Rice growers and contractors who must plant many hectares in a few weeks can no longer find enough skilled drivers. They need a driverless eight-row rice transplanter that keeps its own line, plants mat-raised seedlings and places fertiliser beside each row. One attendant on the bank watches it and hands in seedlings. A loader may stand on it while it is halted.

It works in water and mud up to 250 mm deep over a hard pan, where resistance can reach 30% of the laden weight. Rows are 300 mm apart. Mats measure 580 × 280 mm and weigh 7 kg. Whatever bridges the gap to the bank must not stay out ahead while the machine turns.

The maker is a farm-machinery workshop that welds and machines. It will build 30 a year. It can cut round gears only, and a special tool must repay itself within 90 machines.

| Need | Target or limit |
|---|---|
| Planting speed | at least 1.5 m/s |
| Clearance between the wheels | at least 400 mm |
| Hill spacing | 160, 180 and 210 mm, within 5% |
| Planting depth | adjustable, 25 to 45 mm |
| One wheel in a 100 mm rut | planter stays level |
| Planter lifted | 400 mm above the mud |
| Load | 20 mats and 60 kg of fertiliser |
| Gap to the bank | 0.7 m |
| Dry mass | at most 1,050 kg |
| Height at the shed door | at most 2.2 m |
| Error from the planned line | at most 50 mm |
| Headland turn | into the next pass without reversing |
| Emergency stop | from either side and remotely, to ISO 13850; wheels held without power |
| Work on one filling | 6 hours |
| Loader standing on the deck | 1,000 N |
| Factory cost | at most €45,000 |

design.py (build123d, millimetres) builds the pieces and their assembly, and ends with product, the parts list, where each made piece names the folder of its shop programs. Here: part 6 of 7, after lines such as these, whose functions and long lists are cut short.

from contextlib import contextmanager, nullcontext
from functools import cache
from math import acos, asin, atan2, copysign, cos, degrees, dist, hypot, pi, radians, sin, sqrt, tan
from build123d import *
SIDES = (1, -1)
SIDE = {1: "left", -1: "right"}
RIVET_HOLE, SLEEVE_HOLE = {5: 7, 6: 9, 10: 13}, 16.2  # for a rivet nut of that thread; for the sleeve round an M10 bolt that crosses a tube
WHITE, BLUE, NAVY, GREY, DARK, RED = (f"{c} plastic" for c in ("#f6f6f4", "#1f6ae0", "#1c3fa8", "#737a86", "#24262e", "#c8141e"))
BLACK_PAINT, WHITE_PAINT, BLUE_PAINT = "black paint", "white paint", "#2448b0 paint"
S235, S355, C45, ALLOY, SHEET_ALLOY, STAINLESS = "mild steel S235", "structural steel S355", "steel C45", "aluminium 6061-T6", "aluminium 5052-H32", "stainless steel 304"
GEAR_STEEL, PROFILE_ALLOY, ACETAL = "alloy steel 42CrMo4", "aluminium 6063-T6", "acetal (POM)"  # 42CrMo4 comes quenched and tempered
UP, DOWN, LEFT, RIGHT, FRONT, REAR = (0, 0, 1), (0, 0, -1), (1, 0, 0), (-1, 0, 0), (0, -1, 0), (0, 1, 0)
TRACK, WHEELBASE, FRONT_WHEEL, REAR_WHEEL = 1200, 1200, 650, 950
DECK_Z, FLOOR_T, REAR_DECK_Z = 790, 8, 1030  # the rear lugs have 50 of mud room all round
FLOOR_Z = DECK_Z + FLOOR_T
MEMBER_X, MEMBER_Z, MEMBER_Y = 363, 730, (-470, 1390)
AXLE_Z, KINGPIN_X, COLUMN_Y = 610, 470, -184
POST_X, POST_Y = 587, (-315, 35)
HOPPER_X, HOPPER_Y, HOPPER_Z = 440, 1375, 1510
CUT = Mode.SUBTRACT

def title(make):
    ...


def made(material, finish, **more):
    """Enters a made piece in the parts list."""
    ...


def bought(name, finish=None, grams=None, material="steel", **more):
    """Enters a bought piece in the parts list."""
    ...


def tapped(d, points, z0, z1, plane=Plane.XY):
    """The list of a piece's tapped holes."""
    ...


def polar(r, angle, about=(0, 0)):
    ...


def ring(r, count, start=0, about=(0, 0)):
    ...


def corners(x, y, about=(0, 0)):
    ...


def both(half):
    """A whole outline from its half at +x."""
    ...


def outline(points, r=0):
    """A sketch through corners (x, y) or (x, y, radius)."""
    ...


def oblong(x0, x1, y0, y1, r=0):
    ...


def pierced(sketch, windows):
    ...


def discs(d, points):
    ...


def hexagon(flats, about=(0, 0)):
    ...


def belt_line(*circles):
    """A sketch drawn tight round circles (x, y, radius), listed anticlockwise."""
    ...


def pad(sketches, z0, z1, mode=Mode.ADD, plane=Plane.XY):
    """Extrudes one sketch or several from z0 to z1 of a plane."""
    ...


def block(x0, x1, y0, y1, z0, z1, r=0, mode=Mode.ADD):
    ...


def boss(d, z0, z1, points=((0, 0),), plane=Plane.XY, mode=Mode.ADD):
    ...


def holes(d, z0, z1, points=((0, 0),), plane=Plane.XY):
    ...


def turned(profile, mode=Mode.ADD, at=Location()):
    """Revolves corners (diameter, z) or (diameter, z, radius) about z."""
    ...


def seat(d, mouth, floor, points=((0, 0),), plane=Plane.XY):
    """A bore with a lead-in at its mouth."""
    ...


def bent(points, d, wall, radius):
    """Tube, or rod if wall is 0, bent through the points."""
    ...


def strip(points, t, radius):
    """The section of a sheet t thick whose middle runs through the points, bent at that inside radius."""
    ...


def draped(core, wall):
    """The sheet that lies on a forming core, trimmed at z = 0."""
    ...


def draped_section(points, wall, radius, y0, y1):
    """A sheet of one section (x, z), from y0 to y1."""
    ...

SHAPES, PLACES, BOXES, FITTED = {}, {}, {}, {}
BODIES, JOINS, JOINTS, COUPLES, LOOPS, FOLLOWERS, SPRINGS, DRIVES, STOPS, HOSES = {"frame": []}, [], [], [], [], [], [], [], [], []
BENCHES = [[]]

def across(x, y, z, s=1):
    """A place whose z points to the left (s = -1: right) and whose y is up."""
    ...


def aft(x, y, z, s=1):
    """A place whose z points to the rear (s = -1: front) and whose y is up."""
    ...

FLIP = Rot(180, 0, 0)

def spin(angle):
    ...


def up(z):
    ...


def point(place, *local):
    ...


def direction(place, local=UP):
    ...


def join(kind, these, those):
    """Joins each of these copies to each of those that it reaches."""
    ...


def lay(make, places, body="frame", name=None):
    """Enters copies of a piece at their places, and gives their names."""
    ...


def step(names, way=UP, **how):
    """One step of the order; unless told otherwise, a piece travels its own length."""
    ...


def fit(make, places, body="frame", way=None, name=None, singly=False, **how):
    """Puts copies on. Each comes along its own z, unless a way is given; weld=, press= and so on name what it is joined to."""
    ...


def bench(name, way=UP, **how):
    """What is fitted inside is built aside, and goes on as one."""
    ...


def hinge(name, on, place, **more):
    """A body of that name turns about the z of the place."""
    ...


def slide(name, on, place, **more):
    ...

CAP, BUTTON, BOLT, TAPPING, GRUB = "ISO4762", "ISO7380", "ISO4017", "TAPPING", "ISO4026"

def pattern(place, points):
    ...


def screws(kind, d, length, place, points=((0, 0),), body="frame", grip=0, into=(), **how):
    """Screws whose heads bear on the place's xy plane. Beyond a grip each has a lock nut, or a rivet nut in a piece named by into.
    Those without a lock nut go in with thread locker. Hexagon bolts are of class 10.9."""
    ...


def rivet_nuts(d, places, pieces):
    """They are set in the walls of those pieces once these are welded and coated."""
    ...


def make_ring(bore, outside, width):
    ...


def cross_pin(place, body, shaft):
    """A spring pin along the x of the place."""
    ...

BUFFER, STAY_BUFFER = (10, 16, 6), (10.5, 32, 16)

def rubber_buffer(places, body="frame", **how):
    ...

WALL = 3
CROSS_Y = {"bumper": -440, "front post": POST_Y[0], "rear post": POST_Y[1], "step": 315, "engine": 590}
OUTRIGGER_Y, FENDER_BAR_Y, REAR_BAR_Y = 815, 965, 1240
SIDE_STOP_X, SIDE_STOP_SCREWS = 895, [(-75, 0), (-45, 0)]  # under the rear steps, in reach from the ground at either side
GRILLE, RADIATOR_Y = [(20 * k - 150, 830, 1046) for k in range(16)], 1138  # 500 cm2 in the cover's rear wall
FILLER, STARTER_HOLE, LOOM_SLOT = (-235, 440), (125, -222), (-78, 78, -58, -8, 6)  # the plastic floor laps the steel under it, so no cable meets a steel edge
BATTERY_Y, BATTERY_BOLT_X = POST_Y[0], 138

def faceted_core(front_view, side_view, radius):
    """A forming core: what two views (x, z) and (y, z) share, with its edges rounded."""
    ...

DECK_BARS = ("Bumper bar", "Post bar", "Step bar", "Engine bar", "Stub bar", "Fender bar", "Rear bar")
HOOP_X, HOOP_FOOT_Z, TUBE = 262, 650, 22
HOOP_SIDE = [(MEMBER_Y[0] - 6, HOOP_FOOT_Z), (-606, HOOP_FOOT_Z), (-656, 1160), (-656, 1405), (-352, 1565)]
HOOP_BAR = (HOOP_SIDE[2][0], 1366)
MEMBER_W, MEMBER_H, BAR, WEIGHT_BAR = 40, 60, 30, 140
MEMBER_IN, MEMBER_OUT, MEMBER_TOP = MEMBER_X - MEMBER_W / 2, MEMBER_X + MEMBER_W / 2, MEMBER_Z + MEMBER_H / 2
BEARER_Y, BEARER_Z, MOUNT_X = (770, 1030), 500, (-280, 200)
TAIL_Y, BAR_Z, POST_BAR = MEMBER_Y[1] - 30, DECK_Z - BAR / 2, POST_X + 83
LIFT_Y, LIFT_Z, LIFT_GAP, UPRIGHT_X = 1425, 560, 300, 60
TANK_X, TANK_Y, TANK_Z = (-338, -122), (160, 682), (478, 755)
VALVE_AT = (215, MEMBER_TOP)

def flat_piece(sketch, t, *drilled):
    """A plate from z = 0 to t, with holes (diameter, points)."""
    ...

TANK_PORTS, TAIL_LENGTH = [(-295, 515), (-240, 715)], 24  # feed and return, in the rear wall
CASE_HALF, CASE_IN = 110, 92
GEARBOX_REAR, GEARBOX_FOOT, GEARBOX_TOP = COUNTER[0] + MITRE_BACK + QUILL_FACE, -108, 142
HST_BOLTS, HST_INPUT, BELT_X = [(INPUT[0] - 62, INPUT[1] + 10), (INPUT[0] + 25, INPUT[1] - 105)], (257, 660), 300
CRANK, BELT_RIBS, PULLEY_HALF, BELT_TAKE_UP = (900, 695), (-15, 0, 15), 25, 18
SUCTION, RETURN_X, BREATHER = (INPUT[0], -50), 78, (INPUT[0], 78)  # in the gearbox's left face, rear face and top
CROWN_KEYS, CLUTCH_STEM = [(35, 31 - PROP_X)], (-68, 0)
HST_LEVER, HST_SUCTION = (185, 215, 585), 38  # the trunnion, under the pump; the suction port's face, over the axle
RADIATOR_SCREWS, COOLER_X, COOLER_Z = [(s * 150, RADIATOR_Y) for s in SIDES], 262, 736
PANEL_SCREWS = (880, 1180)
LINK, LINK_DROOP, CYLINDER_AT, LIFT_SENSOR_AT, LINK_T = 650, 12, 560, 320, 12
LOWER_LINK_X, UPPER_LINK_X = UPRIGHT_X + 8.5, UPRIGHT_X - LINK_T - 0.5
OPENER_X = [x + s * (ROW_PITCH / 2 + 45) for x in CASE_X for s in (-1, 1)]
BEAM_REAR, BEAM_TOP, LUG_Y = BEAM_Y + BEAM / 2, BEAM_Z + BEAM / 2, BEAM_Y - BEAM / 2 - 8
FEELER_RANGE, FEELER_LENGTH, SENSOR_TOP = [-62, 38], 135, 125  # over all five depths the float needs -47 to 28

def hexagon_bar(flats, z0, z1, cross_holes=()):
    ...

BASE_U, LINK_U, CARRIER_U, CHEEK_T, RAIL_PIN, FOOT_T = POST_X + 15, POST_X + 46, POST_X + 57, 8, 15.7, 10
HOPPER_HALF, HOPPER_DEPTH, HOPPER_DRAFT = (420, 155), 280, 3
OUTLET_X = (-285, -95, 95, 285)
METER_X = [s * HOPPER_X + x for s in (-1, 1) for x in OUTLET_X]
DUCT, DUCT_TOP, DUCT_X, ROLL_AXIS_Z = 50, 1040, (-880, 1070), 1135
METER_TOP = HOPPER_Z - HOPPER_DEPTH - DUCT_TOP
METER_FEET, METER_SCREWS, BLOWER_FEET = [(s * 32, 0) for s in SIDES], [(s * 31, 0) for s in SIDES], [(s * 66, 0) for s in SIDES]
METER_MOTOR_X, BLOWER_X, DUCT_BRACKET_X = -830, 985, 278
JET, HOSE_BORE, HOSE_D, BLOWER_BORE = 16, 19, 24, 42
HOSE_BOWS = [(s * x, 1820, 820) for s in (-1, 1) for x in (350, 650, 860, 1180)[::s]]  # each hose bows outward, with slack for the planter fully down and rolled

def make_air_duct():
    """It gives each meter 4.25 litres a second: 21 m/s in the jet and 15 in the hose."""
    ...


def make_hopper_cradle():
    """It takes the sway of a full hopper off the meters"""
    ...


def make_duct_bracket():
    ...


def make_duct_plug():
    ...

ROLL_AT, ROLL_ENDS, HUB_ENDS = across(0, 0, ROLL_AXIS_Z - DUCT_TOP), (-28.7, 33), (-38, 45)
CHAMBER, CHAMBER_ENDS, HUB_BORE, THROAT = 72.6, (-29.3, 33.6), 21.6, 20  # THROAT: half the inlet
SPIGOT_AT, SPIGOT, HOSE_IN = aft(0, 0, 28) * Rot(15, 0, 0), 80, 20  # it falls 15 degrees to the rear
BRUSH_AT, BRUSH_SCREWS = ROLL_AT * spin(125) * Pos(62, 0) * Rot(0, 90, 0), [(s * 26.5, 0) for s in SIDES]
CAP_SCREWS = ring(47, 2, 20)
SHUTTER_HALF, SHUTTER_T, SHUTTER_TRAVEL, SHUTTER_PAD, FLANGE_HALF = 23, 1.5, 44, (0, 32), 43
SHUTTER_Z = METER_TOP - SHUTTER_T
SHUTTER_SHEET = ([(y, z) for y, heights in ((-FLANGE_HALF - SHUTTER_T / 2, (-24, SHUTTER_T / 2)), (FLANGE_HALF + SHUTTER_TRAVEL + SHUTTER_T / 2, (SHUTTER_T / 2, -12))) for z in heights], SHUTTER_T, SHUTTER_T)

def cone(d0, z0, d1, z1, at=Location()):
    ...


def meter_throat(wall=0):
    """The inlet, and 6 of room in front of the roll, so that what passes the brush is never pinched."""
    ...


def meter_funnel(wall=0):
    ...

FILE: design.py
@made("PA12", "#3a3b40 plastic")
def make_meter_housing():
    """The air turns aft under the funnel and blows along the hose. Granules fall in behind its jet, and run downhill from it when the blower stops."""
    back, mouth = CHAMBER_ENDS
    roll, spigot, brush = Plane(ROLL_AT), Plane(SPIGOT_AT), Plane(BRUSH_AT)
    with BuildPart() as p:
        pad(belt_line((-32, 0, 9), (0, 0, 22), (32, 0, 9), (0, 0, 22)), 0, 4)
        boss(28, 4, 50)
        loft(meter_funnel(3.5), ruled=True)
        boss(HOSE_BORE + 6, 0, SPIGOT, plane=spigot)
        boss(HOSE_D + 5, SPIGOT - HOSE_IN - 3, SPIGOT, plane=spigot)
        turned([(0, HUB_ENDS[0] + 1), (28, HUB_ENDS[0] + 1), (28, back - 3), (CHAMBER + 5, back - 3, 2.5), (CHAMBER + 5, mouth), (0, mouth)], at=ROLL_AT)
        pad(belt_line(*((*q, 5) for q in CAP_SCREWS)), mouth - 12, mouth, plane=roll)
        pad(meter_throat(2.5), -THROAT - 2.5, THROAT + 2.5, plane=roll)
        pad(oblong(-32, 32, -6, 6, 3), -17, 0, plane=brush)
        pad(oblong(-FLANGE_HALF, FLANGE_HALF, METER_TOP - 6, METER_TOP), -27, 27, plane=Plane.YZ)
        pad(belt_line(*((*q, 6) for q in METER_SCREWS)), METER_TOP - 19, METER_TOP)
        boss(21, METER_TOP - 10, METER_TOP, [SHUTTER_PAD])
        holes(CHAMBER, back, mouth, plane=roll)
        holes(HUB_BORE, HUB_ENDS[0], back, plane=roll)
        pad(meter_throat(), -THROAT, THROAT, CUT, roll)
        loft(meter_funnel(), ruled=True, mode=CUT)
        with BuildPart(mode=CUT):
            bent([(0, 0, 0), point(SPIGOT_AT), point(SPIGOT_AT, 0, 0, 18)], JET, 0, 10)
        holes(HOSE_BORE, 15, SPIGOT, plane=spigot)
        seat(HOSE_D + 0.2, SPIGOT, SPIGOT - HOSE_IN, plane=spigot)
        pad(oblong(-THROAT, THROAT, -3, 3), -20, 0, CUT, brush)
        groove = both([(FLANGE_HALF - 2, SHUTTER_Z - 0.3), (FLANGE_HALF, SHUTTER_Z - 2.3), (FLANGE_HALF, METER_TOP)])
        pad(outline(groove), -SHUTTER_HALF - 0.3, SHUTTER_HALF + 0.3, CUT, Plane.YZ)
        holes(BUFFER[1], SHUTTER_Z + 0.2 - BUFFER[2], METER_TOP, [SHUTTER_PAD])
        pad([belt_line((x, -1.5, 2.75), (x, 1.5, 2.75)) for x, _ in METER_FEET], 0, 4, CUT)  # it is lined up on the shaft before it is tightened
        holes(3.2, METER_TOP - 19, METER_TOP, METER_SCREWS)
        holes(3.2, -17, 0, BRUSH_SCREWS, brush)
        holes(3.2, mouth - 12, mouth, CAP_SCREWS, roll)
    return p.part


@made("PA12", "#3a3b40 plastic")
def make_meter_cap():
    """It bears the roll's other journal."""
    mouth = CHAMBER_ENDS[1]
    with BuildPart() as p:
        turned([(0, mouth), (CHAMBER + 5.4, mouth), (CHAMBER + 5.4, mouth - 3), (CHAMBER + 10, mouth - 3), (CHAMBER + 10, mouth + 3, 1.5), (30, mouth + 3), (30, mouth + 7), (0, mouth + 7)])
        pad(belt_line(*((*q, 5.3) for q in CAP_SCREWS)), mouth - 3, mouth, CUT)
        block(-50, 50, -50, -20, mouth - 3, mouth, mode=CUT)
        pad(belt_line(*((*q, 5.3) for q in CAP_SCREWS)), mouth, mouth + 7)
        holes(HUB_BORE, mouth, mouth + 7)
        holes(4.5, mouth, mouth + 7, CAP_SCREWS)
    return p.part


@bought("strip brush 40 long, nylon bristles of 16, on a screw-on back", DARK, 9, "PA6")
def make_meter_brush():
    """It strikes the flutes off level and yields to a proud granule."""
    with BuildPart() as p:
        block(-32, 32, -6, 6, 0, 4, 3)
        block(0.2 - THROAT, THROAT - 0.2, -2.8, 2.8, -10, 0)
        block(0.2 - THROAT, THROAT - 0.2, -2, 2, -26.2, -10)
        holes(4.5, 0, 4, BRUSH_SCREWS)
    return p.part


@made(STAINLESS, "stainless steel")
def make_meter_shutter():
    """Pulled forward, it shuts its row off; a rubber ring under it keeps it where it is set. x runs to the rear."""
    with BuildPart() as p:
        draped_section(*SHUTTER_SHEET, -SHUTTER_HALF, SHUTTER_HALF)
        holes(38, 0, SHUTTER_T)
    return p.part


def fluted(d, wall=0):
    """The roll's section, or its hollow's."""
    with BuildSketch() as s:
        Circle(d / 2 - wall)
        add(discs(d / 4.5 + 2 * wall, ring(d / 2, 8, 22.5)), mode=CUT)
    return s.sketch.face()


@made(ACETAL, "#c9c9c4 plastic")
def make_meter_roll():
    """It turns on its own hub in housing and cap, and floats on the hexagon shaft."""
    back, face = ROLL_ENDS
    with BuildPart() as p:
        loft([up(back) * fluted(71.4, 0.7), up(face) * fluted(71.4)], ruled=True)
        loft([up(back) * fluted(71.4, 2.7), up(face - 3) * fluted(71.4, 3.4)], ruled=True, mode=CUT)
        add([cone(21, HUB_ENDS[0], 22.4, face), cone(21.2, face, 20.9, HUB_ENDS[1])])
        add(cone(17, HUB_ENDS[0], 15.8, 20), mode=CUT)
        loft([up(20) * hexagon(12.7), up(HUB_ENDS[1]) * hexagon(12.2)], ruled=True, mode=CUT)
    return p.part


METER_PIN = METER_X[0] + HUB_ENDS[0] - 3  # it keeps the shaft in the motor's hub


@made(STAINLESS, "stainless steel")
def make_meter_shaft():
    return hexagon_bar(12, METER_MOTOR_X, METER_X[-1] + 55, [METER_PIN])


METER_MOTOR = "worm gear motor 12 V 4 A, 40 rpm, 6 N m, hollow 12 mm hexagon, Deutsch 2 socket"


@bought(METER_MOTOR, WHITE_PAINT, 1100, "zinc")
def make_meter_motor():
    with BuildPart() as p:
        block(-42, 42, -22, 22, 0, 4, 6)
        boss(46, 4, 70)
        boss(110, -24, 24, [(0, ROLL_AXIS_Z - DUCT_TOP)], Plane.YZ)
        holes(24.1, -10, 24, [(0, ROLL_AXIS_Z - DUCT_TOP)], Plane.YZ)
        holes(5.5, 0, 4, [(34, 0), (-34, 0)])
        sockets("Meter motor")
    return p.part


@bought(METER_MOTOR, "steel", 90)
def make_meter_motor_hub():
    with BuildPart() as p:
        boss(24, -9.9, 30)
        pad(hexagon(12), 0, 30, CUT)
    return p.part


@bought("centrifugal blower 12 V 96 W, 34 litres a second at 1.3 kPa, 230 mm, with intake cowl and Deutsch 2 socket", WHITE, 2300, "PP")
def make_blower():
    with BuildPart() as p:
        turned([(0, -40), (200, -40, 20), (200, 70, 30), (124, 90, 10), (92, 190, 10), (0, 190)], at=Pos(0, 0, 108) * Rot(90, 0, 0))
        boss(208, 12, 18, [(0, 108)], Plane.XZ)  # the seam of its two shells
        for k in range(6):
            pad(outline([(50, 70), (96, 62), (92, 76), (50, 104)]), -1.5, 1.5, plane=Plane(Pos(0, 0, 108) * Rot(90, 0, 0) * spin(60 * k) * Plane.XZ.location))
        block(-75, 75, -25, 25, 0, 4, 8)
        block(-25, 25, -25, 25, 4, 20, 8)
        holes(BLOWER_BORE, 0, 30)
        holes(5.5, 0, 4, BLOWER_FEET)
        sockets("Blower")
    return p.part


@cache
def hopper_core():
    (x, y), deep = HOPPER_HALF, HOPPER_DEPTH - WALL
    return faceted_core(both([(x, -10), (x - 10, 185), (x - 62, deep)]), both([(y, -10), (y - 140 * tan(radians(HOPPER_DRAFT)), 130), (62, deep)]), 18)


LID_SKIRT, LID_HIGH, LID_ROOM, LID_LIP, LID_OPEN, LID_SEAL = 12, 20, 10, 9, 110, 11  # the skirt hangs so far below the rim
THICKEST_WALL = WALL + 0.4  # as formed
LID_HALF = [v + LID_ROOM for v in HOPPER_HALF]
# Places about the middle of the rim, each with z out of the rear face and y up it.
HOPPER_FACE = aft(0, HOPPER_HALF[1], 10) * Rot(HOPPER_DRAFT, 0, 0) * Pos(0, -10, WALL)
SKIRT_FACE = aft(0, LID_HALF[1], -LID_SKIRT) * Rot(-HOPPER_DRAFT, 0, 0) * up(THICKEST_WALL)
HINGE_X, HINGE_PIN, LATCH_PIN, FITTING_T = (-260, 260), (-12, 24), (-48, 17), 4  # pins: y, z on the hopper's face
HINGE_SCREWS, LEAF_SCREWS, LATCH_SCREWS = ([(s * x, y) for s in SIDES] for x, y in ((12, -36), (12, 10), (22, -48)))


def hopper_fittings():
    """The screws' places on the hopper: two hinges behind, and the latch in front."""
    return pattern([Pos(x, 0, 0) * HOPPER_FACE for x in HINGE_X], HINGE_SCREWS), pattern(spin(180) * HOPPER_FACE, LATCH_SCREWS)


@made("HDPE", "#15161c plastic")
def make_hopper():
    """It is drawn rim down."""
    with BuildPart() as p:
        draped(hopper_core(), WALL)
        holes(40, HOPPER_DEPTH - 10, HOPPER_DEPTH, [(x, 0) for x in OUTLET_X])
        holes(5, HOPPER_DEPTH - 10, HOPPER_DEPTH, [(x + u, 0) for x in OUTLET_X for u, _ in METER_SCREWS])
        for at in sum(hopper_fittings(), []):
            holes(RIVET_HOLE[5], -WALL - 1, 1, plane=Plane(FLIP * at))
    return p.part


def lid_plan(by, r):
    x, y = (v - by for v in LID_HALF)
    return oblong(-x, x, -y, y, r)


@cache
def lid_core():
    front_view, side_view = (both([(v - z * tan(radians(HOPPER_DRAFT)), z) for z in (-10, LID_HIGH)]) for v in LID_HALF)
    return faceted_core(front_view, side_view, 4)


def lid_crown(wall=0):
    return Solid.make_loft([(up(LID_HIGH + wall + z) * lid_plan(by, r)).outer_wire() for z, by, r in ((0, 22, 30), (7, 52, 12))], ruled=True)


@made("ASA", "#4a4e5c plastic")
def make_hopper_lid():
    """Its skirt runs all round and ends in a drip lip, which is also the latch's keeper."""
    with BuildPart() as p:
        pad(lid_plan(-LID_LIP, 13), 0, WALL)
        fillet(p.edges().group_by(Axis.Z)[-1], WALL - 0.2)
        draped(lid_core(), WALL)
        fillet(p.faces().filter_by(Plane.XY).filter_by_position(Axis.Z, WALL - 0.1, WALL + 0.1)[0].inner_wires()[0].edges(), 2)
        add(lid_crown(WALL))
        add(lid_crown(), mode=CUT)
        holes(4.5, -WALL - 1, 1, [(x + u, v) for x in HINGE_X for u, v in LEAF_SCREWS], Plane(up(LID_SKIRT) * SKIRT_FACE))
    return p.part


@bought("self-adhesive closed-cell EPDM foam strip 12 x 11, 2300 long", "black rubber", 45, "foam")
def make_lid_seal():
    """The hopper's rim presses 3 into it"""
    return flat_piece(pierced(lid_plan(4, 22), [lid_plan(16, 10)]), LID_SEAL)


LID_HINGE = f"offset torque hinge 2 N m, opening to a stop at {LID_OPEN} degrees"


@bought(LID_HINGE, DARK, 30, "PA6")
def make_lid_hinge():
    y, z = HINGE_PIN
    stop = lambda r: polar(r, LID_OPEN - 2 * HOPPER_DRAFT, HINGE_PIN)
    with BuildPart() as p:
        pad(outline([(y - 32, 0), (y - 3, 0), (y - 3, z - 4), HINGE_PIN, stop(13), (y - 12, z + 9, 3), (y - 14, FITTING_T, 3), (y - 32, FITTING_T)]), -20, 20, plane=Plane.YZ)
        holes(10.6, -20, 20, [HINGE_PIN], Plane.YZ)
        for s in SIDES:
            pad(belt_line((y, z, 4), (y - 8, z, 4)), s * 8.2, s * 20, plane=Plane.YZ)
        boss(5, -20, 20, [HINGE_PIN], Plane.YZ)
        holes(5.5, 0, FITTING_T, HINGE_SCREWS)
    return p.part


@bought(LID_HINGE, DARK, 12, "PA6", threads=tapped(4, LEAF_SCREWS, 0, 11))
def make_lid_hinge_leaf():
    _, y, z = point(SKIRT_FACE.inverse() * HOPPER_FACE, 0, *HINGE_PIN)
    with BuildPart() as p:
        block(-20, 20, 4, 16, 0, z)
        pad([*discs(10, [(y, z)]), oblong(y, 6, z - 5, z)], -8, 8, plane=Plane.YZ)
        holes(5.1, -8, 8, [(y, z)], Plane.YZ)
        holes(4, 0, 11, LEAF_SCREWS)
    return p.part


LID_LATCH = "over-centre hook latch with its own spring, stainless"


@bought(LID_LATCH, "stainless steel", 30)
def make_lid_latch():
    y, z = LATCH_PIN
    with BuildPart() as p:
        block(-29, 29, y - 9, y + 9, 0, FITTING_T, 4)
        for s in SIDES:
            pad(belt_line((y, 6, 6), (y, z, 6)), s * 12.2, s * 15, plane=Plane.YZ)
        boss(4, -15, 15, [LATCH_PIN], Plane.YZ)
        holes(5.5, 0, FITTING_T, LATCH_SCREWS)
    return p.part


@bought(LID_LATCH, "stainless steel", 25)
def make_latch_hook():
    """Its pin is the origin; y is up and z out."""
    _, y, z = point(HOPPER_FACE, 0, *LATCH_PIN)
    top, out = THICKEST_WALL - LID_SKIRT - z, LID_HALF[1] + LID_LIP - y
    with BuildPart() as p:
        pad(strip([(-22, out + 6), (-6, out + 2), (top + 1, out + 2), (top + 1, out - 4.2)], 2, 1), -12, 12, plane=Plane.YZ)
        boss(10, -12, 12, plane=Plane.YZ)
        holes(4.1, -12, 12, plane=Plane.YZ)
    return p.part


def fit_air_duct():
    brackets = fit(make_duct_bracket, [across(s * DUCT_BRACKET_X - 2.5, 0, 0) for s in SIDES], way=REAR, weld=["Rear bar-1", "Tail member-1"])
    duct = fit(make_air_duct, across(0, HOPPER_Y, DUCT_TOP - DUCT / 2), way=UP, weld=brackets)
    fit(make_hopper_cradle, [across(x - 54, HOPPER_Y, 0) for x in METER_X[1::2]], way=UP, weld=duct)


def fit_meter(row, at, roll_at):
    name = slide(f"shutter {row}", "frame", at * aft(0, 0, SHUTTER_Z + SHUTTER_T / 2, -1), range=[0, SHUTTER_TRAVEL])
    with bench(f"meter {row}"):
        housing = fit(make_meter_housing, at)
        fit(make_meter_roll, roll_at, "metering", travel=80)
        fit(make_meter_cap, at * ROLL_AT, travel=30)
        screws(TAPPING, 4.2, 19, at * ROLL_AT * up(CHAMBER_ENDS[1] + 7), CAP_SCREWS)
        fit(make_meter_brush, at * BRUSH_AT)
        screws(TAPPING, 4.2, 19, at * BRUSH_AT * up(4), BRUSH_SCREWS)
        brake = rubber_buffer(at * Pos(*SHUTTER_PAD, SHUTTER_Z + 0.2 - BUFFER[2]), press=housing)
        shutter = fit(make_meter_shutter, at * up(SHUTTER_Z) * spin(90), name)
    screws(BOLT, 5, 16, at * up(4), METER_FEET, grip=4, into=["Air duct"], path=[[0, 0, 17], [0, -70, 0]])
    JOINTS[-1]["holds_by"] = brake + shutter
    STOPS.extend({"joint": name, "at": value, "between": shutter + housing} for value in (0, SHUTTER_TRAVEL))


def fit_hopper(s):
    side, rim_at = SIDE[s], Pos(s * HOPPER_X, HOPPER_Y, HOPPER_Z)
    rear, front = [rim_at * Pos(x, 0, 0) for x in HINGE_X], rim_at * spin(180) * HOPPER_FACE
    hinge_screws, latch_screws = ([rim_at * at * up(FITTING_T) for at in places] for places in hopper_fittings())
    lid, catch = f"{side} lid", f"{side} latch"
    fit(make_hopper, rim_at * FLIP, way=UP)
    screws(TAPPING, 4.2, 19, [rim_at * Pos(x, 0, WALL - HOPPER_DEPTH) for x in OUTLET_X], METER_SCREWS)
    with bench(lid, path=[[0, 3, 0], [0, 0, 80]]):
        shell = fit(make_hopper_lid, rim_at * up(-LID_SKIRT), lid)
        fit(make_lid_seal, rim_at * up(LID_HIGH - LID_SKIRT) * FLIP, lid, glue=shell)
        knuckles, leaves = lay(make_lid_hinge, [at * HOPPER_FACE for at in rear]), lay(make_lid_hinge_leaf, [at * SKIRT_FACE for at in rear], lid)
        for pair in zip(knuckles, leaves):
            step(list(pair), REAR)
        screws(BUTTON, 4, 12, [at * up(-THICKEST_WALL) * FLIP for at in pattern([at * SKIRT_FACE for at in rear], LEAF_SCREWS)], body=lid)
    screws(BUTTON, 5, 20, hinge_screws, grip=FITTING_T, into=["Hopper"])
    hook_at = aft(*point(front, 0, *LATCH_PIN), -1)
    latch = step(lay(make_lid_latch, front) + lay(make_latch_hook, hook_at, catch), FRONT)
    screws(BUTTON, 5, 20, latch_screws, grip=FITTING_T, into=["Hopper"])
    hinge(catch, "frame", across(*point(hook_at)), range=[0, 35], holds_by=latch)
    hinge(lid, "frame", across(*point(rear[0] * HOPPER_FACE, 0, *HINGE_PIN), -1), range=[0, LID_OPEN], holds_by=[knuckles[0], leaves[0]], after={catch: 35})
    STOPS.append({"joint": lid, "at": LID_OPEN, "between": [leaves[0], knuckles[0]]})


def fit_fertiliser():
    fit(make_duct_plug, [across(x, HOPPER_Y, DUCT_TOP - DUCT / 2, copysign(1, x)) for x in DUCT_X], press=["Air duct-1"])
    feet, line = [Pos(x, HOPPER_Y, DUCT_TOP) for x in METER_X], across(0, HOPPER_Y, ROLL_AXIS_Z) * spin(60)
    hinge("metering", "frame", line * up(METER_X[0]))
    for row, at in enumerate(feet):
        fit_meter(row + 1, at, line * up(at.position.X) * spin(60 * row))  # each roll is a flat further on, so that the flutes fill in turn
    shaft = fit(make_meter_shaft, line, "metering")
    cross_pin(line * up(METER_PIN) * spin(90), "metering", shaft)
    at = Pos(METER_MOTOR_X, HOPPER_Y, DUCT_TOP)
    motor = step(lay(make_meter_motor, at) + lay(make_meter_motor_hub, line * up(METER_MOTOR_X), "metering"), RIGHT)
    join("press", motor[1:], shaft)
    screws(BUTTON, 5, 20, at * up(4), [(34, 0), (-34, 0)], grip=4, into=["Air duct"], path=[[0, 0, 21], [0, -80, 0], [0, 0, 300]])
    DRIVES.append({"joint": "metering", "by": motor, "rated": 6, "peak": 12, "speed": 240})
    fit(make_blower, Pos(BLOWER_X, HOPPER_Y, DUCT_TOP))
    screws(BOLT, 5, 16, Pos(BLOWER_X, HOPPER_Y, DUCT_TOP + 4), BLOWER_FEET, grip=4, into=["Air duct"], path=[[0, 0, 17], [0, 80, 0], [0, 0, 300]])
    for s in SIDES:
        fit_hopper(s)


# ---------------------------------------------------------------- battery, equipment panel and stop button
PLUGS = {"Deutsch 2": (11, 16, 14), "Deutsch 4": (15.5, 16, 14), "Deutsch 6": (20, 16, 14), "Superseal 2": (14, 13, 12), "Superseal 3": (20, 13, 12),
         "SB50": (35.5, 16, 15), "M12 5": (15, 15, 9), "SMA": (8, 8, 5)}  # width, height, depth in the socket
HUB_PORTS = ("encoder", "fuse box", "node 1", "computer", "node 2", "inertial unit", "node 3", "receiver", "supply", "servo", "display")

BOX_PORTS = {"metering": (58, -22), "brake": (34, -22), "blower": (-26, -22), "node 1": (58, 4), "node 2": (34, 4), "node 3": (10, 4), "converter": (34, 30), "fan": (-14, 4)}
FOUR_POLE_PORTS = {"stop": (-54, -22), "left stop": (-38, 4), "right stop": (-62, 4), "side clutches": (-18, 30)}
SOCKETS = {  # plug, foot, the way out
    "Fuse box": {**{name: ("Deutsch 2", (*at, 40), UP) for name, at in BOX_PORTS.items()}, **{name: ("Deutsch 4", (*at, 40), UP) for name, at in FOUR_POLE_PORTS.items()},
                 "engine": ("Deutsch 6", (4, -22, 40), UP), "radio stop": ("Deutsch 6", (9, 30, 40), UP), "bus": ("M12 5", (60, 30, 40), UP),
                 "servo": ("SB50", (-53, 30, 40), UP), "lamps": ("Deutsch 4", (30, 0, -3), DOWN)},
    "Bus hub": {name: ("M12 5", (0, 22 * (k - 5), 20), UP) for k, name in enumerate(HUB_PORTS)},
    "Computer": {"bus": ("M12 5", (0, -20, 45), UP)},
    "Receiver": {"bus": ("M12 5", (-10, 12, 36), UP), "antenna": ("SMA", (40, -15, 36), UP)},
    "Converter": {"in": ("Deutsch 2", (-18, 0, 28), UP), "out": ("M12 5", (22, 0, 28), UP)},
    "Servo": {"power": ("SB50", (66, -11, 80), DOWN), "bus": ("M12 5", (68, 14, 80), DOWN)},
    "Steering encoder": {"bus": ("M12 5", (29, 0, 56), LEFT)},
    "Inertial unit": {"bus": ("M12 5", (-52, 0, 24), RIGHT)},
    "Antenna": {"in": ("SMA", (-52, 0, 23), DOWN)},
    "Lamp": {"in": ("Superseal 2", (0, 0, -6), DOWN)},
    "Hst actuator": {"in": ("Deutsch 6", (135, 40, 0), LEFT)},
    "Levelling actuator": {"in": ("Deutsch 6", (112, 40, 18), UP)},
    "Clutch field": {"in": ("Deutsch 2", (0, 48, 28), REAR)},
    "Brake": {"in": ("Deutsch 2", (0, 0, 62), UP)},
    "Radiator": {"in": ("Deutsch 2", (-170, RADIATOR_Y, 850), RIGHT)},
    "Side clutch coils": {"in": ("M12 5", (*CLUTCH_STEM, CASE_HALF), UP)},
    "Side stop": {"in": ("M12 5", (-28, 0, -48), RIGHT)},
    "Radio stop": {"in": ("Deutsch 6", (0, -8, 30), UP)},
    "Engine": {"in": ("Deutsch 6", (-5, 780, 810), DOWN)},
    "Lift valve": {"in": ("Deutsch 4", (0, -18, 98), FRONT)},
    "Angle sensor": {"in": ("Superseal 3", (0, 0, 20), UP)},
    "Float sensor": {"in": ("Superseal 3", (0, SENSOR_TOP, 12), REAR)},
    "Meter motor": {"in": ("Deutsch 2", (0, 55, 95), REAR)},
    "Blower": {"in": ("Deutsch 2", (0, 40, 70), REAR)},
}


def socket_plane(foot, out):
    return Plane(foot, x_dir=REAR if out[0] else LEFT, z_dir=out)


def sockets(piece):
    """The shrouds of a bought unit's sockets, each round its centre pin."""
    shrouds = []
    for plug, foot, out in SOCKETS[piece].values():
        w, h, depth = PLUGS[plug]
        section = lambda more: discs(w + 2 * more, [(0, 0)])[0] if w == h else oblong(-w / 2 - more, w / 2 + more, -h / 2 - more, h / 2 + more)
        plane = socket_plane(foot, out)
        shrouds.append(Solid.extrude(plane.offset(-3) * pierced(section(1.6), [section(0.2)]), plane.z_dir * (depth + 3)))
        shrouds.append(Solid.make_cylinder(0.8, depth + 2.5, plane.offset(-3)))
    add(shrouds)


BATTERY, BATTERY_STUDS = (238, 129, 200), {"starter plus": (100, 8), "box plus": (68, 6), "box minus": (-68, 6), "starter minus": (-100, 8)}  # JIS B24
STUD_Y, STUD_Z, STARTER_STUDS, BOX_STUDS = 44, BATTERY[2] + 16, [(36, 730), (70, 730)], [(-34, 0), (-6, 0)]
PANEL_Y, PANEL_T, BOARD, STANDOFF = COLUMN_Y + 28, 3, (110, 88), 8
BOARD_HOLES, NODES = corners(50, 39), [(-132, z) for z in (908, 1004, 1100)]
NODE_COVER, NODE_COVER_SCREWS = (58, 143), [(45, 149), (45, -149)]
NODE_SOCKETS = [(-52.2, -40.8, 20, 30.2), (40.8, 52.2, 3, 13.2), (-51.4, -44.6, -5.5, 6.9), (-30.6, -15.4, -40.5, -28.1), (15.4, 30.6, -40.5, -28.1)]
UNITS = {"Fuse box": ((108, 892), (75, 48), 40), "Computer": ((108, 1030), (75, 52), 45), "Receiver": ((92, 1150), (62, 36), 36), "Bus hub": ((-44, 1075), (16, 126), 20),
         "Converter": ((-122, 1184), (40, 21), 28), "Radio stop": ((-45, 882), (20, 30), 30)}  # place on the panel, half sizes, height


def unit_screws(name):
    return [(0, s * (UNITS[name][1][1] + 6)) for s in SIDES]


def panel_nuts():
    return [(x, z + v) for name, ((x, z), *_) in UNITS.items() for _, v in unit_screws(name)] + [(NODES[1][0] - u, NODES[1][1] + v) for u, v in NODE_COVER_SCREWS]


def panel_unit(name):
    _, (x, y), high = UNITS[name]
    block(-x, x, -y - 12, y + 12, 0, 3, 4)
    block(-x, x, -y, y, 3, high, 5)
    holes(5.5, 0, 3, unit_screws(name))


@bought("lead-acid starter battery 12 V 45 Ah, JIS B24, with stud terminal clamps and an 80 A terminal fuse under the M6 plus stud", DARK, 12500, "PP")
def make_battery():
    x, y, z = BATTERY
    with BuildPart() as p:
        block(-x / 2, x / 2, -y / 2, y / 2, 0, z, 6)
        chamfer(p.edges().filter_by(Plane.XY), 3)
        pad([oblong(s * 56, s * 112, STUD_Y - 11, STUD_Y + 11, 8) for s in SIDES], z, STUD_Z)
        pad([discs(d, [(at, STUD_Y)])[0] for at, d in BATTERY_STUDS.values()], STUD_Z, STUD_Z + 11)
    return p.part


BATTERY_STRAP = (both([(BATTERY_BOLT_X + 10, 1), (BATTERY[0] / 2 + 1.3, 1), (BATTERY[0] / 2 + 1.3, BATTERY[2] + 1)])[::-1], 2, 3)
BATTERY_TRAY = (both([(BATTERY[1] / 2 + 1.3, 22), (BATTERY[1] / 2 + 1.3, 1)])[::-1], 2, 3)


@made(S235, BLACK_PAINT)
def make_battery_tray():
    """x runs to the rear."""
    with BuildPart() as p:
        draped_section(*BATTERY_TRAY, -BATTERY_BOLT_X - 10, BATTERY_BOLT_X + 10)
        holes(6, 0, 2, [(0, s * BATTERY_BOLT_X) for s in SIDES])
    return p.part


@made(S235, BLACK_PAINT)
def make_battery_strap():
    with BuildPart() as p:
        draped_section(*BATTERY_STRAP, -15, 15)
        holes(6, 0, 2, [(s * BATTERY_BOLT_X, 0) for s in SIDES])
    return p.part


@made(SHEET_ALLOY, "aluminium")
def make_equipment_panel():
    """z runs to the front."""
    x, z = UNITS["Fuse box"][0]
    edge = pierced(oblong(-190, 190, 826, 1222, 8), [oblong(x - 48, x + 50, z - 22, z + 22, 6)])
    return flat_piece(edge, PANEL_T, (6.6, [(0, z) for z in PANEL_SCREWS]), (RIVET_HOLE[5], panel_nuts()),
                      (3.4, [(x + u, z + v) for x, z in NODES for u, v in BOARD_HOLES]))


@bought("fuse and relay box 12 V 80 A, CAN-switched, with main switch, two-channel latching safety relay and one PWM output", DARK, 900, "PA6")
def make_fuse_box():
    with BuildPart() as p:
        panel_unit("Fuse box")
        block(-48, 46, -20, 20, -3, 0, 6)
        boss(18, -14, -3, BOX_STUDS)
        boss(6, -25, -14, BOX_STUDS)
        sockets("Fuse box")
    return p.part


@bought("fanless guidance computer 12 V 25 W, CAN to ISO 11783, with radio link to the remote", "black paint", 1300, "aluminium")
def make_computer():
    with BuildPart() as p:
        panel_unit("Computer")
        pad([oblong(x - 2, x + 2, 0, 52) for x in range(-60, 61, 10)], 37, 45, CUT)
        sockets("Computer")
    return p.part


def plain_unit(name):
    with BuildPart() as p:
        panel_unit(name)
        sockets(name)
    return p.part


@bought("RTK GNSS receiver with correction modem, 10 Hz, CAN, 12 V 5 W", "aluminium", 450, "aluminium")
def make_receiver():
    return plain_unit("Receiver")


@bought("terminated CAN junction box, eleven M12 ports on 12 V and 24 V", DARK, 280, "PA6")
def make_bus_hub():
    return plain_unit("Bus hub")


@bought("DC-DC converter, 9 to 18 V in, 12 V 3 A and 24 V 0.5 A out", "aluminium", 200, "aluminium")
def make_converter():
    return plain_unit("Converter")


@bought("radio emergency stop receiver, PL d, 12 V 2 W, two contacts that open on the hand unit's button or on loss of its signal", "yellow plastic", 150, "PC")
def make_radio_stop():
    return plain_unit("Radio stop")


@made("PA12", DARK)
def make_node_cover():
    """It shuts the three boards in against the panel. Its rim and the sockets that stand through it are bedded in silicone."""
    (x, y), middle = NODE_COVER, NODES[1][1]
    with BuildPart() as p:
        block(-x, x, -y, y, 0, STANDOFF + 9.5, 4)
        pad(belt_line(*((*q, 8) for q in NODE_COVER_SCREWS)), 0, STANDOFF + 9.5)
        block(2 - x, x - 2, 2 - y, y - 2, 0, STANDOFF + 7.5, 2, CUT)
        pad([Pos(0, z - middle) * oblong(*window) for _, z in NODES for window in NODE_SOCKETS], 0, 30, CUT)
        holes(5.5, 0, 30, NODE_COVER_SCREWS)
    return p.part


@made("FR4", "green")
def make_node_board():
    return flat_piece(oblong(-BOARD[0] / 2, BOARD[0] / 2, -BOARD[1] / 2, BOARD[1] / 2), 1.6, (3.2, BOARD_HOLES))


@bought("STANDOFF M3x8")
def make_standoff():
    return make_ring(3, 4.2, STANDOFF)


LOOM_Y, LOOM_Z = -46, 818
LANES = {name: 13 * (k - 5) for k, name in enumerate(("mast", "metering", "right rail", "brake", "clutch", "encoder", "HST", "engine", "left rail", "blower", "planter"))}
LOOM_SHEET = ([(COLUMN_Y + 40, FLOOR_Z + 7), (LOOM_Y - 1, FLOOR_Z + 7), (LOOM_Y - 1, LOOM_Z + 10)], 2, 2)


@made(S235, BLACK_PAINT)
def make_loom_plate():
    """x runs to the rear; each cable is tied to a bridge between two slots."""
    with BuildPart() as p:
        draped_section(*LOOM_SHEET, -80, 80)
        pad([oblong(y + 4.5, y + 8.5, LOOM_Z - 5, LOOM_Z + 5) for y in range(-78, 66, 13)], LOOM_Y - 2, LOOM_Y, CUT, Plane.YZ)
    return p.part


@bought("bonded cable tie saddle 20 x 10", DARK, 1, "PA6")
def make_tie_saddle():
    return flat_piece(pierced(oblong(-10, 10, 0, 6), [oblong(-5, 5, 1, 4.2)]), 10)


STOP_NAME = "emergency stop button 22 mm, 40 mm head, twist release, two NC contacts"


@bought(STOP_NAME, RED, 30, "PA6", threads=[{"male": True, "d": 22, "pitch": 1, "from": [0, 0, 0], "to": [0, 0, -13]}])
def make_stop_button():
    with BuildPart() as p:
        turned([(0, -13), (22, -13), (22, 0), (29.5, 0), (29.5, 11, 1.2), (18, 11), (18, 20), (40, 20, 1.5), (40, 39, 9.5), (0, 39)])
    return p.part


@bought("contact block with fixing ring, for a 22 mm stop button", DARK, 35, "PA6", threads=[{"male": False, "d": 22, "pitch": 1, "from": [0, 0, -WALL], "to": [0, 0, -15]}])
def make_stop_contacts():
    with BuildPart() as p:
        boss(29, -19, -WALL)
        block(-10, 10, -19, 19, -47, -19)
        holes(22, -15, 0)
    return p.part


@bought("emergency stop station IP67, 40 mm head, twist release, two NC contacts, M12 socket", RED, 190, "PC")
def make_side_stop():
    with BuildPart() as p:
        block(-85, 28, -14, 14, -4, 0, 4)
        pad(oblong(-33, 33, -70, 0, 6), -28, 28, plane=Plane.YZ)
        turned([(0, 28), (29.5, 28), (29.5, 39, 1.2), (18, 39), (18, 48), (40, 48, 1.5), (40, 67, 9.5), (0, 67)], at=across(0, 0, -38))
        holes(5.5, -4, 0, SIDE_STOP_SCREWS)
        sockets("Side stop")
    return p.part


def fit_stop_button(at):
    fit(make_stop_button, at)
    fit(make_stop_contacts, at, way=direction(at, DOWN))


def fit_electrics():
    at = Pos(0, BATTERY_Y, FLOOR_Z + 2)
    fit(make_battery_tray, at * up(-2) * spin(90))
    fit(make_battery, at)
    fit(make_battery_strap, at)
    screws(BUTTON, 5, 30, at * up(2), [(s * BATTERY_BOLT_X, 0) for s in SIDES], grip=FLOOR_T + 4, into=DECK_BARS)
    with bench("equipment panel", REAR):
        fit(make_equipment_panel, aft(0, PANEL_Y, 0, -1))
        rivet_nuts(5, [aft(x, PANEL_Y, z) for x, z in panel_nuts()], ["Equipment panel"])
        for make in (make_fuse_box, make_computer, make_receiver, make_bus_hub, make_converter, make_radio_stop):
            x, z = UNITS[title(make)][0]
            fit(make, aft(x, PANEL_Y, z))
            screws(BUTTON, 5, 20, aft(x, PANEL_Y + 3, z), unit_screws(title(make)))
        nodes = [aft(x, PANEL_Y, z) for x, z in NODES]
        fit(make_standoff, [at * Pos(*q) for at in nodes for q in BOARD_HOLES])
        screws(BUTTON, 3, 6, [at * up(-PANEL_T) * FLIP for at in nodes], BOARD_HOLES)
        fit(make_node_board, [at * up(STANDOFF) for at in nodes])
        screws(BUTTON, 3, 6, [at * up(STANDOFF + 1.6) for at in nodes], BOARD_HOLES)
        fit(make_node_cover, nodes[1])
        screws(BUTTON, 5, 30, nodes[1] * up(STANDOFF + 9.5), NODE_COVER_SCREWS)
    screws(BUTTON, 6, 16, aft(0, PANEL_Y, 0), [(0, z) for z in PANEL_SCREWS], grip=PANEL_T, into=["Tower"], path=[[0, 130, 0], [300, 0, 0]])
    stops = [Pos(s * SIDE_STOP_X, REAR_BAR_Y, REAR_DECK_Z - BAR) * spin(90 - 90 * s) for s in SIDES]
    fit(make_side_stop, stops, way=DOWN)
    screws(BUTTON, 5, 20, [at * up(-4) * FLIP for at in stops], SIDE_STOP_SCREWS, grip=4, into=DECK_BARS)


# ---------------------------------------------------------------- wiring and hoses
# Rails. 12 V battery, 45 Ah, charged by the 40 A alternator: starter, and fuse box (80 A fuse at the terminal).
# 12 V behind the safety relay: steering servo (40 A fuse), three nodes (10 A each), blower (10 A), fan (10 A), metering motor (5 A, PWM by the travel speed),
#   brake release (5 A), side clutch coils (5 A, one at a time) and the engine's governor (5 A), which takes its speed by CAN and switches glow plugs and starter by its own relays.
# The stop on the dash, the two side stops and the radio stop lie in series in both channels of that relay. Any of them halts the engine and closes the brake.
# 12 V 3 A from the converter: computer, receiver, steering encoder and display. 24 V 0.5 A: inertial unit. 5 V and 3.3 V: on each node.
# Node 1: levelling actuator on J3, lift valve and lift sensor on J4, float sensor on J5. Node 2: left and right rail motor on J3 and J4, one at a time.
# Node 3: HST actuator on J3, planting clutch on J4, shift lever on J5. The servo has its driver and encoder inside. All meet on one CAN bus.
HARNESSES = []
COLOURS = ("red", "black", "brown", "white", "blue", "grey")
BUS = [("+12V", "2", "2"), ("GND", "3", "3"), ("CANH", "4", "4"), ("CANL", "5", "5")]  # M12 to CiA 303
FEED = [("+12V", "1", "1"), ("GND", "2", "2")]
ACTUATOR = [("OUT1", "1", "1"), ("OUT2", "3", "2"), ("+5V", "4", "3"), ("SENSE1", "5", "4"), ("GND", "6", "5")]


def placed(copy):
    name, number = copy.rsplit("-", 1)
    return name, PLACES[name][int(number) - 1]


def end(copy, by, at, out, row=LEFT, **more):
    """A harness end, given in the piece's coordinates."""
    place = placed(copy)[1]
    return {"on": copy, "by": by, "at": point(place, *at), "out": direction(place, out), "row": direction(place, row), **more}


def plug(piece, socket="in", number=1):
    by, foot, out = SOCKETS[piece][socket]
    mouth = socket_plane(foot, out).offset(PLUGS[by][2])
    return end(f"{piece}-{number}", by, mouth.origin, out, mouth.x_dir, keyed="coded by colour and label")


def node(number, ref):
    return {"board": f"Node board-{number}", "ref": ref, "keyed": "coded by colour and label"}


def tie(copy, at, along):
    return {"tie": copy, "at": list(at), "along": list(along)}


def straight(*nets):
    """Cores that join like pins, from pin 1 on."""
    return [(net, str(k + 1), str(k + 1)) for k, net in enumerate(nets)]


def stop_nets(k):
    """Into and out of the k-th stop, in both channels."""
    return [f"STOP_{channel}{n}" for channel in "AB" for n in (k, k + 1)]


def cable(kind, cores, amps=0.1, start="a", to="b"):
    return {"kind": kind, "from": start, "to": to, "cores": [[*core, colour, amps if k < 2 else 0.05] for k, (core, colour) in enumerate(zip(cores, COLOURS))]}


def harness(name, ends, runs, after="@right rail", **conductors):
    """Runs name ends, give points, and hold the ties themselves."""
    holds, listed, lengths = {}, [], iter(FREE_LENGTHS.get(name, ()))
    for run in runs:
        listed.append([])
        for k, station in enumerate(run):
            if isinstance(station, dict):
                station = next((key for key, hold in holds.items() if hold is station), None) or holds.setdefault(label := f"t{len(holds) + 1}", station) and label
            listed[-1] += [list(station)] if not isinstance(station, str) else [station, next(lengths, 0)] if k < len(run) - 1 else [station]
    HARNESSES.append({"name": name, "after": after, "ends": ends, "holds": holds, "runs": listed, **conductors})


def lead(name, a, b, kind, cores, amps=0.1, way=(), **more):
    harness(name, {"a": a, "b": b}, [["a", *way, "b"]], cables=[cable(kind, cores, amps)], **more)


def saddle(copy, foot, normal, along, r):
    """Bonds a saddle on that copy, where it is built, and ties a bundle of that radius to it."""
    body, steps = FITTED[copy]
    at = Plane(foot, x_dir=along, z_dir=Vector(along).cross(Vector(normal))).location
    BENCHES.append(steps)
    name = fit(make_tie_saddle, at * up(-5), body, normal, glue=[copy])[0]
    BENCHES.pop()
    return tie(name, point(at, 0, 6.3 + r, 0), along)


def through_floor(lane, r):
    return tie("Loom plate-1", (LANES[lane], LOOM_Y + 0.3 + r, LOOM_Z), UP)


def under_bar(bar, x, r):
    return saddle("Post bar-2" if bar == "rear post" else f"{bar.capitalize()} bar-1", (x, CROSS_Y[bar], MEMBER_TOP), DOWN, REAR, r)


def under_deck(x, r, bars=("step", "engine")):
    """Rearward over the gearbox, tied under the cross bars."""
    return [(x, POST_Y[1], MEMBER_TOP - 6 - r), (x, 170, 768), *(under_bar(bar, x, r) for bar in bars)]


def along_member(s, r, z, y):
    """Over a side member at y, and rearward along its outer face."""
    beside_guard = lambda at: s > 0 and at < BEARER_Y[0]
    ties = [saddle("Side member-1", (MEMBER_OUT, at, z), LEFT, REAR, r) if beside_guard(at) else tie(f"Side member-{1 + (s < 0)}", (s * (MEMBER_OUT + r + 0.3), at, z), REAR) for at in (190, 450, 690, 900, 1100)]
    return [(s * 130, y + 46, 748), (s * 345, y, 773), (s * 425, y + 15, 742), (s * 425, 35, z - 4), *ties]


def wire_panel():
    box, hub = (lambda name: plug("Fuse box", name)), (lambda name: plug("Bus hub", name))
    screened = "4x0.25 screened cable"
    for k in (1, 2, 3):
        lead(f"Node {k} supply", box(f"node {k}"), node(k, "J1"), "2x1 cable", FEED, 8)
        lead(f"Node {k} bus", hub(f"node {k}"), node(k, "J2"), "3x0.25 screened cable", [("GND", "3", "3"), ("CANH", "4", "1"), ("CANL", "5", "2")])
    lead("Converter supply", box("converter"), plug("Converter"), "2x1 cable", FEED, 4.5)
    lead("Bus supply", plug("Converter", "out"), hub("supply"), "3x0.75 cable", BUS[:2] + [("+24V", "1", "1")], 3)
    for piece, amps in (("Computer", 2.1), ("Receiver", 0.4), ("Fuse box", 0.1)):
        lead(f"{piece} bus", hub(piece.lower()), plug(piece, "bus"), screened, BUS, amps)
    lead("Servo bus", hub("servo"), plug("Servo", "bus"), screened, BUS, way=[(60, -50, 1215), (158, -125, 1255)])
    lead("Servo supply", box("servo"), plug("Servo", "power"), "2x10 cable", FEED, 37, [(170, -15, 1000), (174, -60, 1170)])
    lead("Encoder bus", hub("encoder"), plug("Steering encoder", "bus"), screened, BUS, way=[(-30, -15, 930), through_floor("encoder", 2.7), (10, -80, 750), (100, -170, 660)])
    lead("Display bus", hub("display"), end("Display-1", "lead", (0, COLUMN_Y + 58, 1552), FRONT), "4x0.25 cable", [(net, pin, str(k + 1)) for k, (net, pin, _) in enumerate(BUS)], 0.2,
         [(-10, -70, 1260), (0, -125, 1308), tie("Monitor post-1", (0, COLUMN_Y + 17.7, 1390), UP), (0, COLUMN_Y + 38, 1510)])
    lead("Shift lever sensor", node(3, "J5"), end("Lever pivot-1", "lead", (-18, 0, 8), RIGHT, UP), "3x0.25 cable", [("+5V", "1", "1"), ("GND", "3", "2"), ("SENSE3", "2", "3")], 0.02,
         [(-85, -85, 1230), (-30, -125, 1305), tie("Monitor post-1", (-12, COLUMN_Y + 17.5, 1355), UP), (-25, -135, 1415)])
    lead("Stop loop", box("stop"), end("Stop contacts-1", "ferrule", (0, -19, -39), FRONT, pitch=5), "4x0.5 cable", straight(*stop_nets(1)), 0.3, [(150, 40, 900)])
    lead("Radio stop", box("radio stop"), plug("Radio stop"), "6x0.5 cable", straight("+12V", "GND", *stop_nets(4)), 0.3)
    fork = saddle("Tower-1", (12, COLUMN_Y - 25, 1080), FRONT, UP, 4.7)
    harness("Lamps", {"a": box("lamps"), "left": plug("Lamp"), "right": plug("Lamp", number=2)}, [["a", (60, -228, 950), fork], [fork, (60, -270, 1130), "left"], [fork, (-40, -270, 1130), "right"]], "@equipment panel",
            cables=[cable("2x0.75 cable", [("LAMP", plus, "1"), ("GND", minus, "2")], 0.8, to=side) for side, plus, minus in (("left", "1", "2"), ("right", "3", "4"))])


def wire_battery():
    for k, (pole, net, colour) in enumerate((("plus", "+12V", "red"), ("minus", "GND", "black"))):
        stud = lambda use: end("Battery-1", f"ring M{BATTERY_STUDS[f'{use} {pole}'][1]}", (BATTERY_STUDS[f"{use} {pole}"][0], STUD_Y, STUD_Z), REAR, UP)
        harness(f"Fuse box {pole}", {"a": stud("box"), "b": end("Fuse box-1", "ring M6", (*BOX_STUDS[k], -14), REAR, DOWN)}, [["a", *[(0, -226, 1000)] * k, "b"]], "@equipment panel",
                wires=[[net, "a.1", "b.1", f"35 mm2 flex {colour}", 80]])
        drop = [(0, -236, 960)] * k + [(STARTER_HOLE[0] + 12 * k - 6, STARTER_HOLE[1], z) for z in (830, 775)] + [(80 + 14 * k, -100, 745)]
        harness(f"Starter {pole}", {"a": stud("starter"), "b": end("Engine-1", "ring M8", (*STARTER_STUDS[k], 750), FRONT, DOWN)}, [["a", *drop, under_bar("rear post", 39 + 12 * k, 4.4), *under_deck(39 + 12 * k, 4.4)[1:], "b"]], "@equipment panel",
                wires=[[net, "a.1", "b.1", f"25 mm2 flex {colour}", 40]])  # the charging current; the starter draws 200 A for seconds


def wire_chassis():
    box = lambda name: plug("Fuse box", name)
    lead("HST actuator", node(3, "J3"), plug("Hst actuator"), "5x0.5 robot cable", ACTUATOR, 3, [through_floor("HST", 3.1), *under_deck(LANES["HST"], 3.1, ["step"]), (50, 370, 680), (90, 350, 590)])
    lead("Planting clutch", node(3, "J4"), plug("Clutch field"), "2x0.75 cable", [("OUT3", "1", "1"), ("GND", "2", "2")], 2.5, [through_floor("clutch", 2.8), *under_deck(LANES["clutch"], 2.8), (-110, 725, 735)], after="@equipment panel")
    lead("Brake", box("brake"), plug("Brake"), "2x0.75 cable", FEED, 3.3, [through_floor("brake", 2.8), (-100, -25, 742), under_bar("rear post", -180, 2.8), (-245, 108, 680)])
    lead("Engine", box("engine"), plug("Engine"), "6x0.75 cable", straight("RUN", "GND", "START", "CHARGE", "CANH", "CANL"), 4, [through_floor("engine", 4), *under_deck(LANES["engine"], 4), (0, 740, 715)])
    for s, name, piece, kind, amps, x, branch, unit, way, more in (
            (1, "blower", "Blower", "2x1.5 cable", 8, 850, "side clutches", "Side clutch coils", [(400, 960, 700), (370, 1100, 650), (260, 1132, 615)], cable("3x0.5 cable", straight("LEFT", "GND", "RIGHT"), 2.5, "c", "d")),
            (-1, "metering", "Meter motor", "2x1 cable", 4, 680, "fan", "Radiator", [(-395, 1040, 775), (-300, 1085, 775), (-235, 1095, 790)], cable("2x1 cable", straight("FAN", "GND"), 7.5, "c", "d"))):
        r, stop = 6, f"{SIDE[s]} stop"
        duct = [saddle("Air duct-1", (s * at, HOPPER_Y + DUCT / 2, DUCT_TOP - 30), REAR, LEFT, 3.5) for at in (480, x)]
        upright = tie(f"Stub bar-{3 - s}", (s * (MEMBER_X + 15.3 + r), REAR_BAR_Y, 860), UP)
        behind_bar = [saddle("Rear bar-1", (s * (TRACK / 2 + u), REAR_BAR_Y + BAR / 2, REAR_DECK_Z - BAR / 2), REAR, LEFT, 3) for u in (-90, 90)]  # the bar shields it from the lugs
        foot, trunk = through_floor(name, r), along_member(s, r, 748, -80)
        ends = {"a": box(name), "b": plug(piece), "c": box(branch), "d": plug(unit), "e": box(stop), "f": plug("Side stop", number=1 + (s < 0))}
        runs = [["a", foot], ["c", foot], ["e", foot], [foot, *trunk[:-1]], [trunk[-2], *way, "d"], [*trunk[-2:], (s * 400, 1180, 770), upright], [upright, (s * 400, 1380, 950), *duct, "b"],
                [upright, *behind_bar, "f"]]
        harness(piece, ends, runs, cables=[cable(kind, FEED, amps), more, cable("4x0.5 cable", straight(*stop_nets(2 + (s < 0))), 0.3, "e", "f")])
    for s, ref, nets in ((1, "J3", ("OUT1", "OUT2")), (-1, "J4", ("OUT3", "OUT4"))):
        k, y = 1 + (s < 0), POST_Y[1] - 23.4
        way = [through_floor(f"{SIDE[s]} rail", 3.1), (s * 90, -12, 762), *(saddle("Post bar-2", (s * x, POST_Y[1] - 20, BAR_Z), FRONT, LEFT, 3.1) for x in (220, 540)), (s * (POST_X - 4), 0, DECK_Z),
               *(tie(f"Rail post-{2 * k}", (s * POST_X, y, z), UP) for z in (900, 1220, 1530)), saddle(f"Rail base-{k}", (s * BASE_U, -110, 1600), (-s, 0, 0), REAR, 3.1), (s * 556, -250, 1650)]
        lead(f"{SIDE[s].capitalize()} rail motor", node(2, ref), end(f"Rail motor-{k}", "lead", (0, -125, 36), FRONT), "2x1 cable", [(nets[0], "1", "1"), (nets[1], "3", "2")], 6, way)
    leg = lambda z: tie("Antenna hoop-1", (-HOOP_X - 15.8, HOOP_SIDE[1][0] - 50 * min((z - HOOP_FOOT_Z) / 510, 1), z), UP)
    foot, top = through_floor("mast", 4.5), tie("Antenna stalk-1", (-15.8, -676, 1480), (0, -0.45, 0.89))
    way = [(-150, -90, 740), (-315, -170, 690), saddle("Side member-2", (-MEMBER_X, -300, 2 * MEMBER_Z - MEMBER_TOP), DOWN, REAR, 4.5), (-312, -460, 660), tie("Antenna hoop-1", (-HOOP_X - 15.8, -550, HOOP_FOOT_Z), REAR),
           leg(780), leg(1040), leg(1280), (-255, -682, 1362), tie("Hoop bar-1", (-130, HOOP_BAR[0] - 15.8, HOOP_BAR[1]), LEFT)]
    harness("Mast", {"a": plug("Bus hub", "inertial unit"), "b": plug("Inertial unit", "bus"), "receiver": plug("Receiver", "antenna"), "antenna": plug("Antenna")},
            [["a", foot], ["receiver", foot], [foot, *way, top], [top, (-120, -680, 1590), "b"], [top, "antenna"]],
            cables=[cable("4x0.25 screened cable", [("+24V", "2", "2")] + BUS[1:], 0.2), {"kind": "RG58 coax", "d": 5, "from": "receiver", "to": "antenna", "amps": 0.05}])


def wire_planter():
    link = across(0, LIFT_Y, LIFT_Z + LIFT_GAP) * spin(-LINK_DROOP)
    first, last = (saddle("Lift link-3", point(link, u, 25, UPPER_LINK_X + LINK_T / 2), direction(link, REAR), direction(link, LEFT), 6.3) for u in (170, 420))
    foot, trunk = through_floor("planter", 7), along_member(1, 7, 722, -108)
    tail = saddle("Tail member-1", (120, TAIL_Y - 10, MEMBER_TOP), UP, REAR, 6.3)
    hitch = saddle("Hitch plate-1", (UPRIGHT_X + 8, 2100, 620), LEFT, UP, 2.7)
    ends = {**{ref: node(1, ref) for ref in ("J3", "J4", "J5")}, "valve": plug("Lift valve"), "lift": plug("Angle sensor"), "float": plug("Float sensor"), "levelling": plug("Levelling actuator")}
    runs = [["J3", foot], ["J4", (-40, -20, 900), foot], ["J5", foot], [foot, *trunk], [trunk[-1], (414, 1170, 780), (330, 1205, 850), "valve"], [trunk[-1], (408, 1160, 772), (340, 1200, 785), (170, 1255, 760), tail, (112, 1430, 830), (90, 1450, 935), first],
            [first, (120, 1660, 880), "lift"], [first, last], [last, (100, 1980, 840), "levelling"], [last, (84, 1980, 800), (84, 2090, 690), hitch, "float"]]
    harness("Planter", ends, runs, cables=[
        cable("5x1 robot cable", ACTUATOR, 6, "J3", "levelling"), cable("3x0.75 cable", [("OUT3", "1", "1"), ("OUT4", "3", "2"), ("GND", "2", "3")], 2, "J4", "valve"),
        cable("3x0.5 robot cable", [("+5V", "4", "1"), ("GND", "6", "2"), ("SENSE2", "5", "3")], 0.02, "J4", "lift"),
        cable("3x0.5 robot cable", [("+5V", "1", "1"), ("GND", "3", "2"), ("SENSE3", "2", "3")], 0.02, "J5", "float")])


def hose(d, finish, *stations):
    HOSES.append({"d": d, "finish": finish, "through": [[body, list(at), list(way)] for body, at, way in stations]})


def plumb_lift():
    """From the gearbox to the HST's pump, through the lift valve and the cooler back to the gearbox; and from the valve to the cylinder."""
    port = lambda copy, at, out: {"on": copy, "by": "fitting", "at": list(at), "out": list(out)}
    line = [{"kind": "hydraulic hose 12x6", "d": 12, "from": "a", "to": "b"}]
    bearer = lambda k, x: saddle(f"Engine bearer-{k + 1}", (x, BEARER_Y[k], BEARER_Z + 20), UP, REAR, 6)
    valve, cooler = (lambda x: port("Lift valve-1", (VALVE_AT[0] + x, TAIL_Y - 28, 812), FRONT)), (lambda s: port("Radiator-1", (COOLER_X, RADIATOR_Y + 12 * s, COOLER_Z), (0, s, 0)))
    x, y = CASE_HALF + 35, SUCTION[0]
    harness("Suction hose", {"a": port("Banjo union-1", (x, y, AXLE_Z + SUCTION[1] + 15), UP), "b": port("Hst case-1", (x, y, AXLE_Z + HST_SUCTION), DOWN)}, [["a", "b"]],
            cables=[{"kind": "hydraulic hose 22x16", "d": 22, "from": "a", "to": "b"}])
    harness("Pressure hose", {"a": port("Hst case-1", (187, HST_INPUT[0] + 58, HST_INPUT[1]), REAR), "b": valve(-13)}, [["a", bearer(0, 266), bearer(1, 266), (215, 1140, 680), "b"]], cables=line)
    harness("Return hose", {"a": valve(13), "b": cooler(1)}, [["a", "b"]], cables=line)
    harness("Cooler hose", {"a": port("Banjo union-2", (RETURN_X, GEARBOX_REAR + 50, AXLE_Z), REAR), "b": cooler(-1)}, [["a", (150, 480, 615), bearer(0, 242), (248, 960, 560), (250, 1062, 660), "b"]], "Radiator-1", cables=line)
    ends = {"a": port("Lift valve-1", (VALVE_AT[0], TAIL_Y + 28, 800), REAR), "b": end("Lift cylinder-1", "fitting", (75, 42, 0), REAR)}
    harness("Lift hose", ends, [["a", (130, 1540, 790), (15, 1475, 765), "b"]], cables=line)


def lay_hoses():
    rubber, falling = "black rubber", (0, 0.8, -0.6)
    for (x, z), at_pump in zip(TANK_PORTS, (870, 830)):  # fuel feed and return
        hose(12, rubber, ("frame", (x, TANK_Y[1] + TAIL_LENGTH, z), REAR), ("frame", (x, TANK_Y[1] + 38, z + 30), UP), ("frame", (-215, 750, 790), UP), ("frame", (-120, 785, at_pump), LEFT))
    hose(26, rubber, ("frame", (-125, RADIATOR_Y - 17, 1040), FRONT), ("frame", (-100, CRANK[0] + 70, 960), FRONT))  # coolant
    hose(26, rubber, ("frame", (-135, RADIATOR_Y - 17, 797), FRONT), ("frame", (-130, CRANK[0] + 100, 760), FRONT))
    for x, bow, opener in zip(METER_X, HOSE_BOWS, OPENER_X):
        spigot = Pos(x, HOPPER_Y, DUCT_TOP) * SPIGOT_AT * up(SPIGOT)
        hose(HOSE_D, "#9a9c98 plastic", ("frame", point(spigot), direction(spigot)), ("upper link", bow, falling),
             ("levelling", (opener + copysign(25, x), 2120, 590), falling), ("levelling", (opener, BEAM_REAR + 15, 400), DOWN))
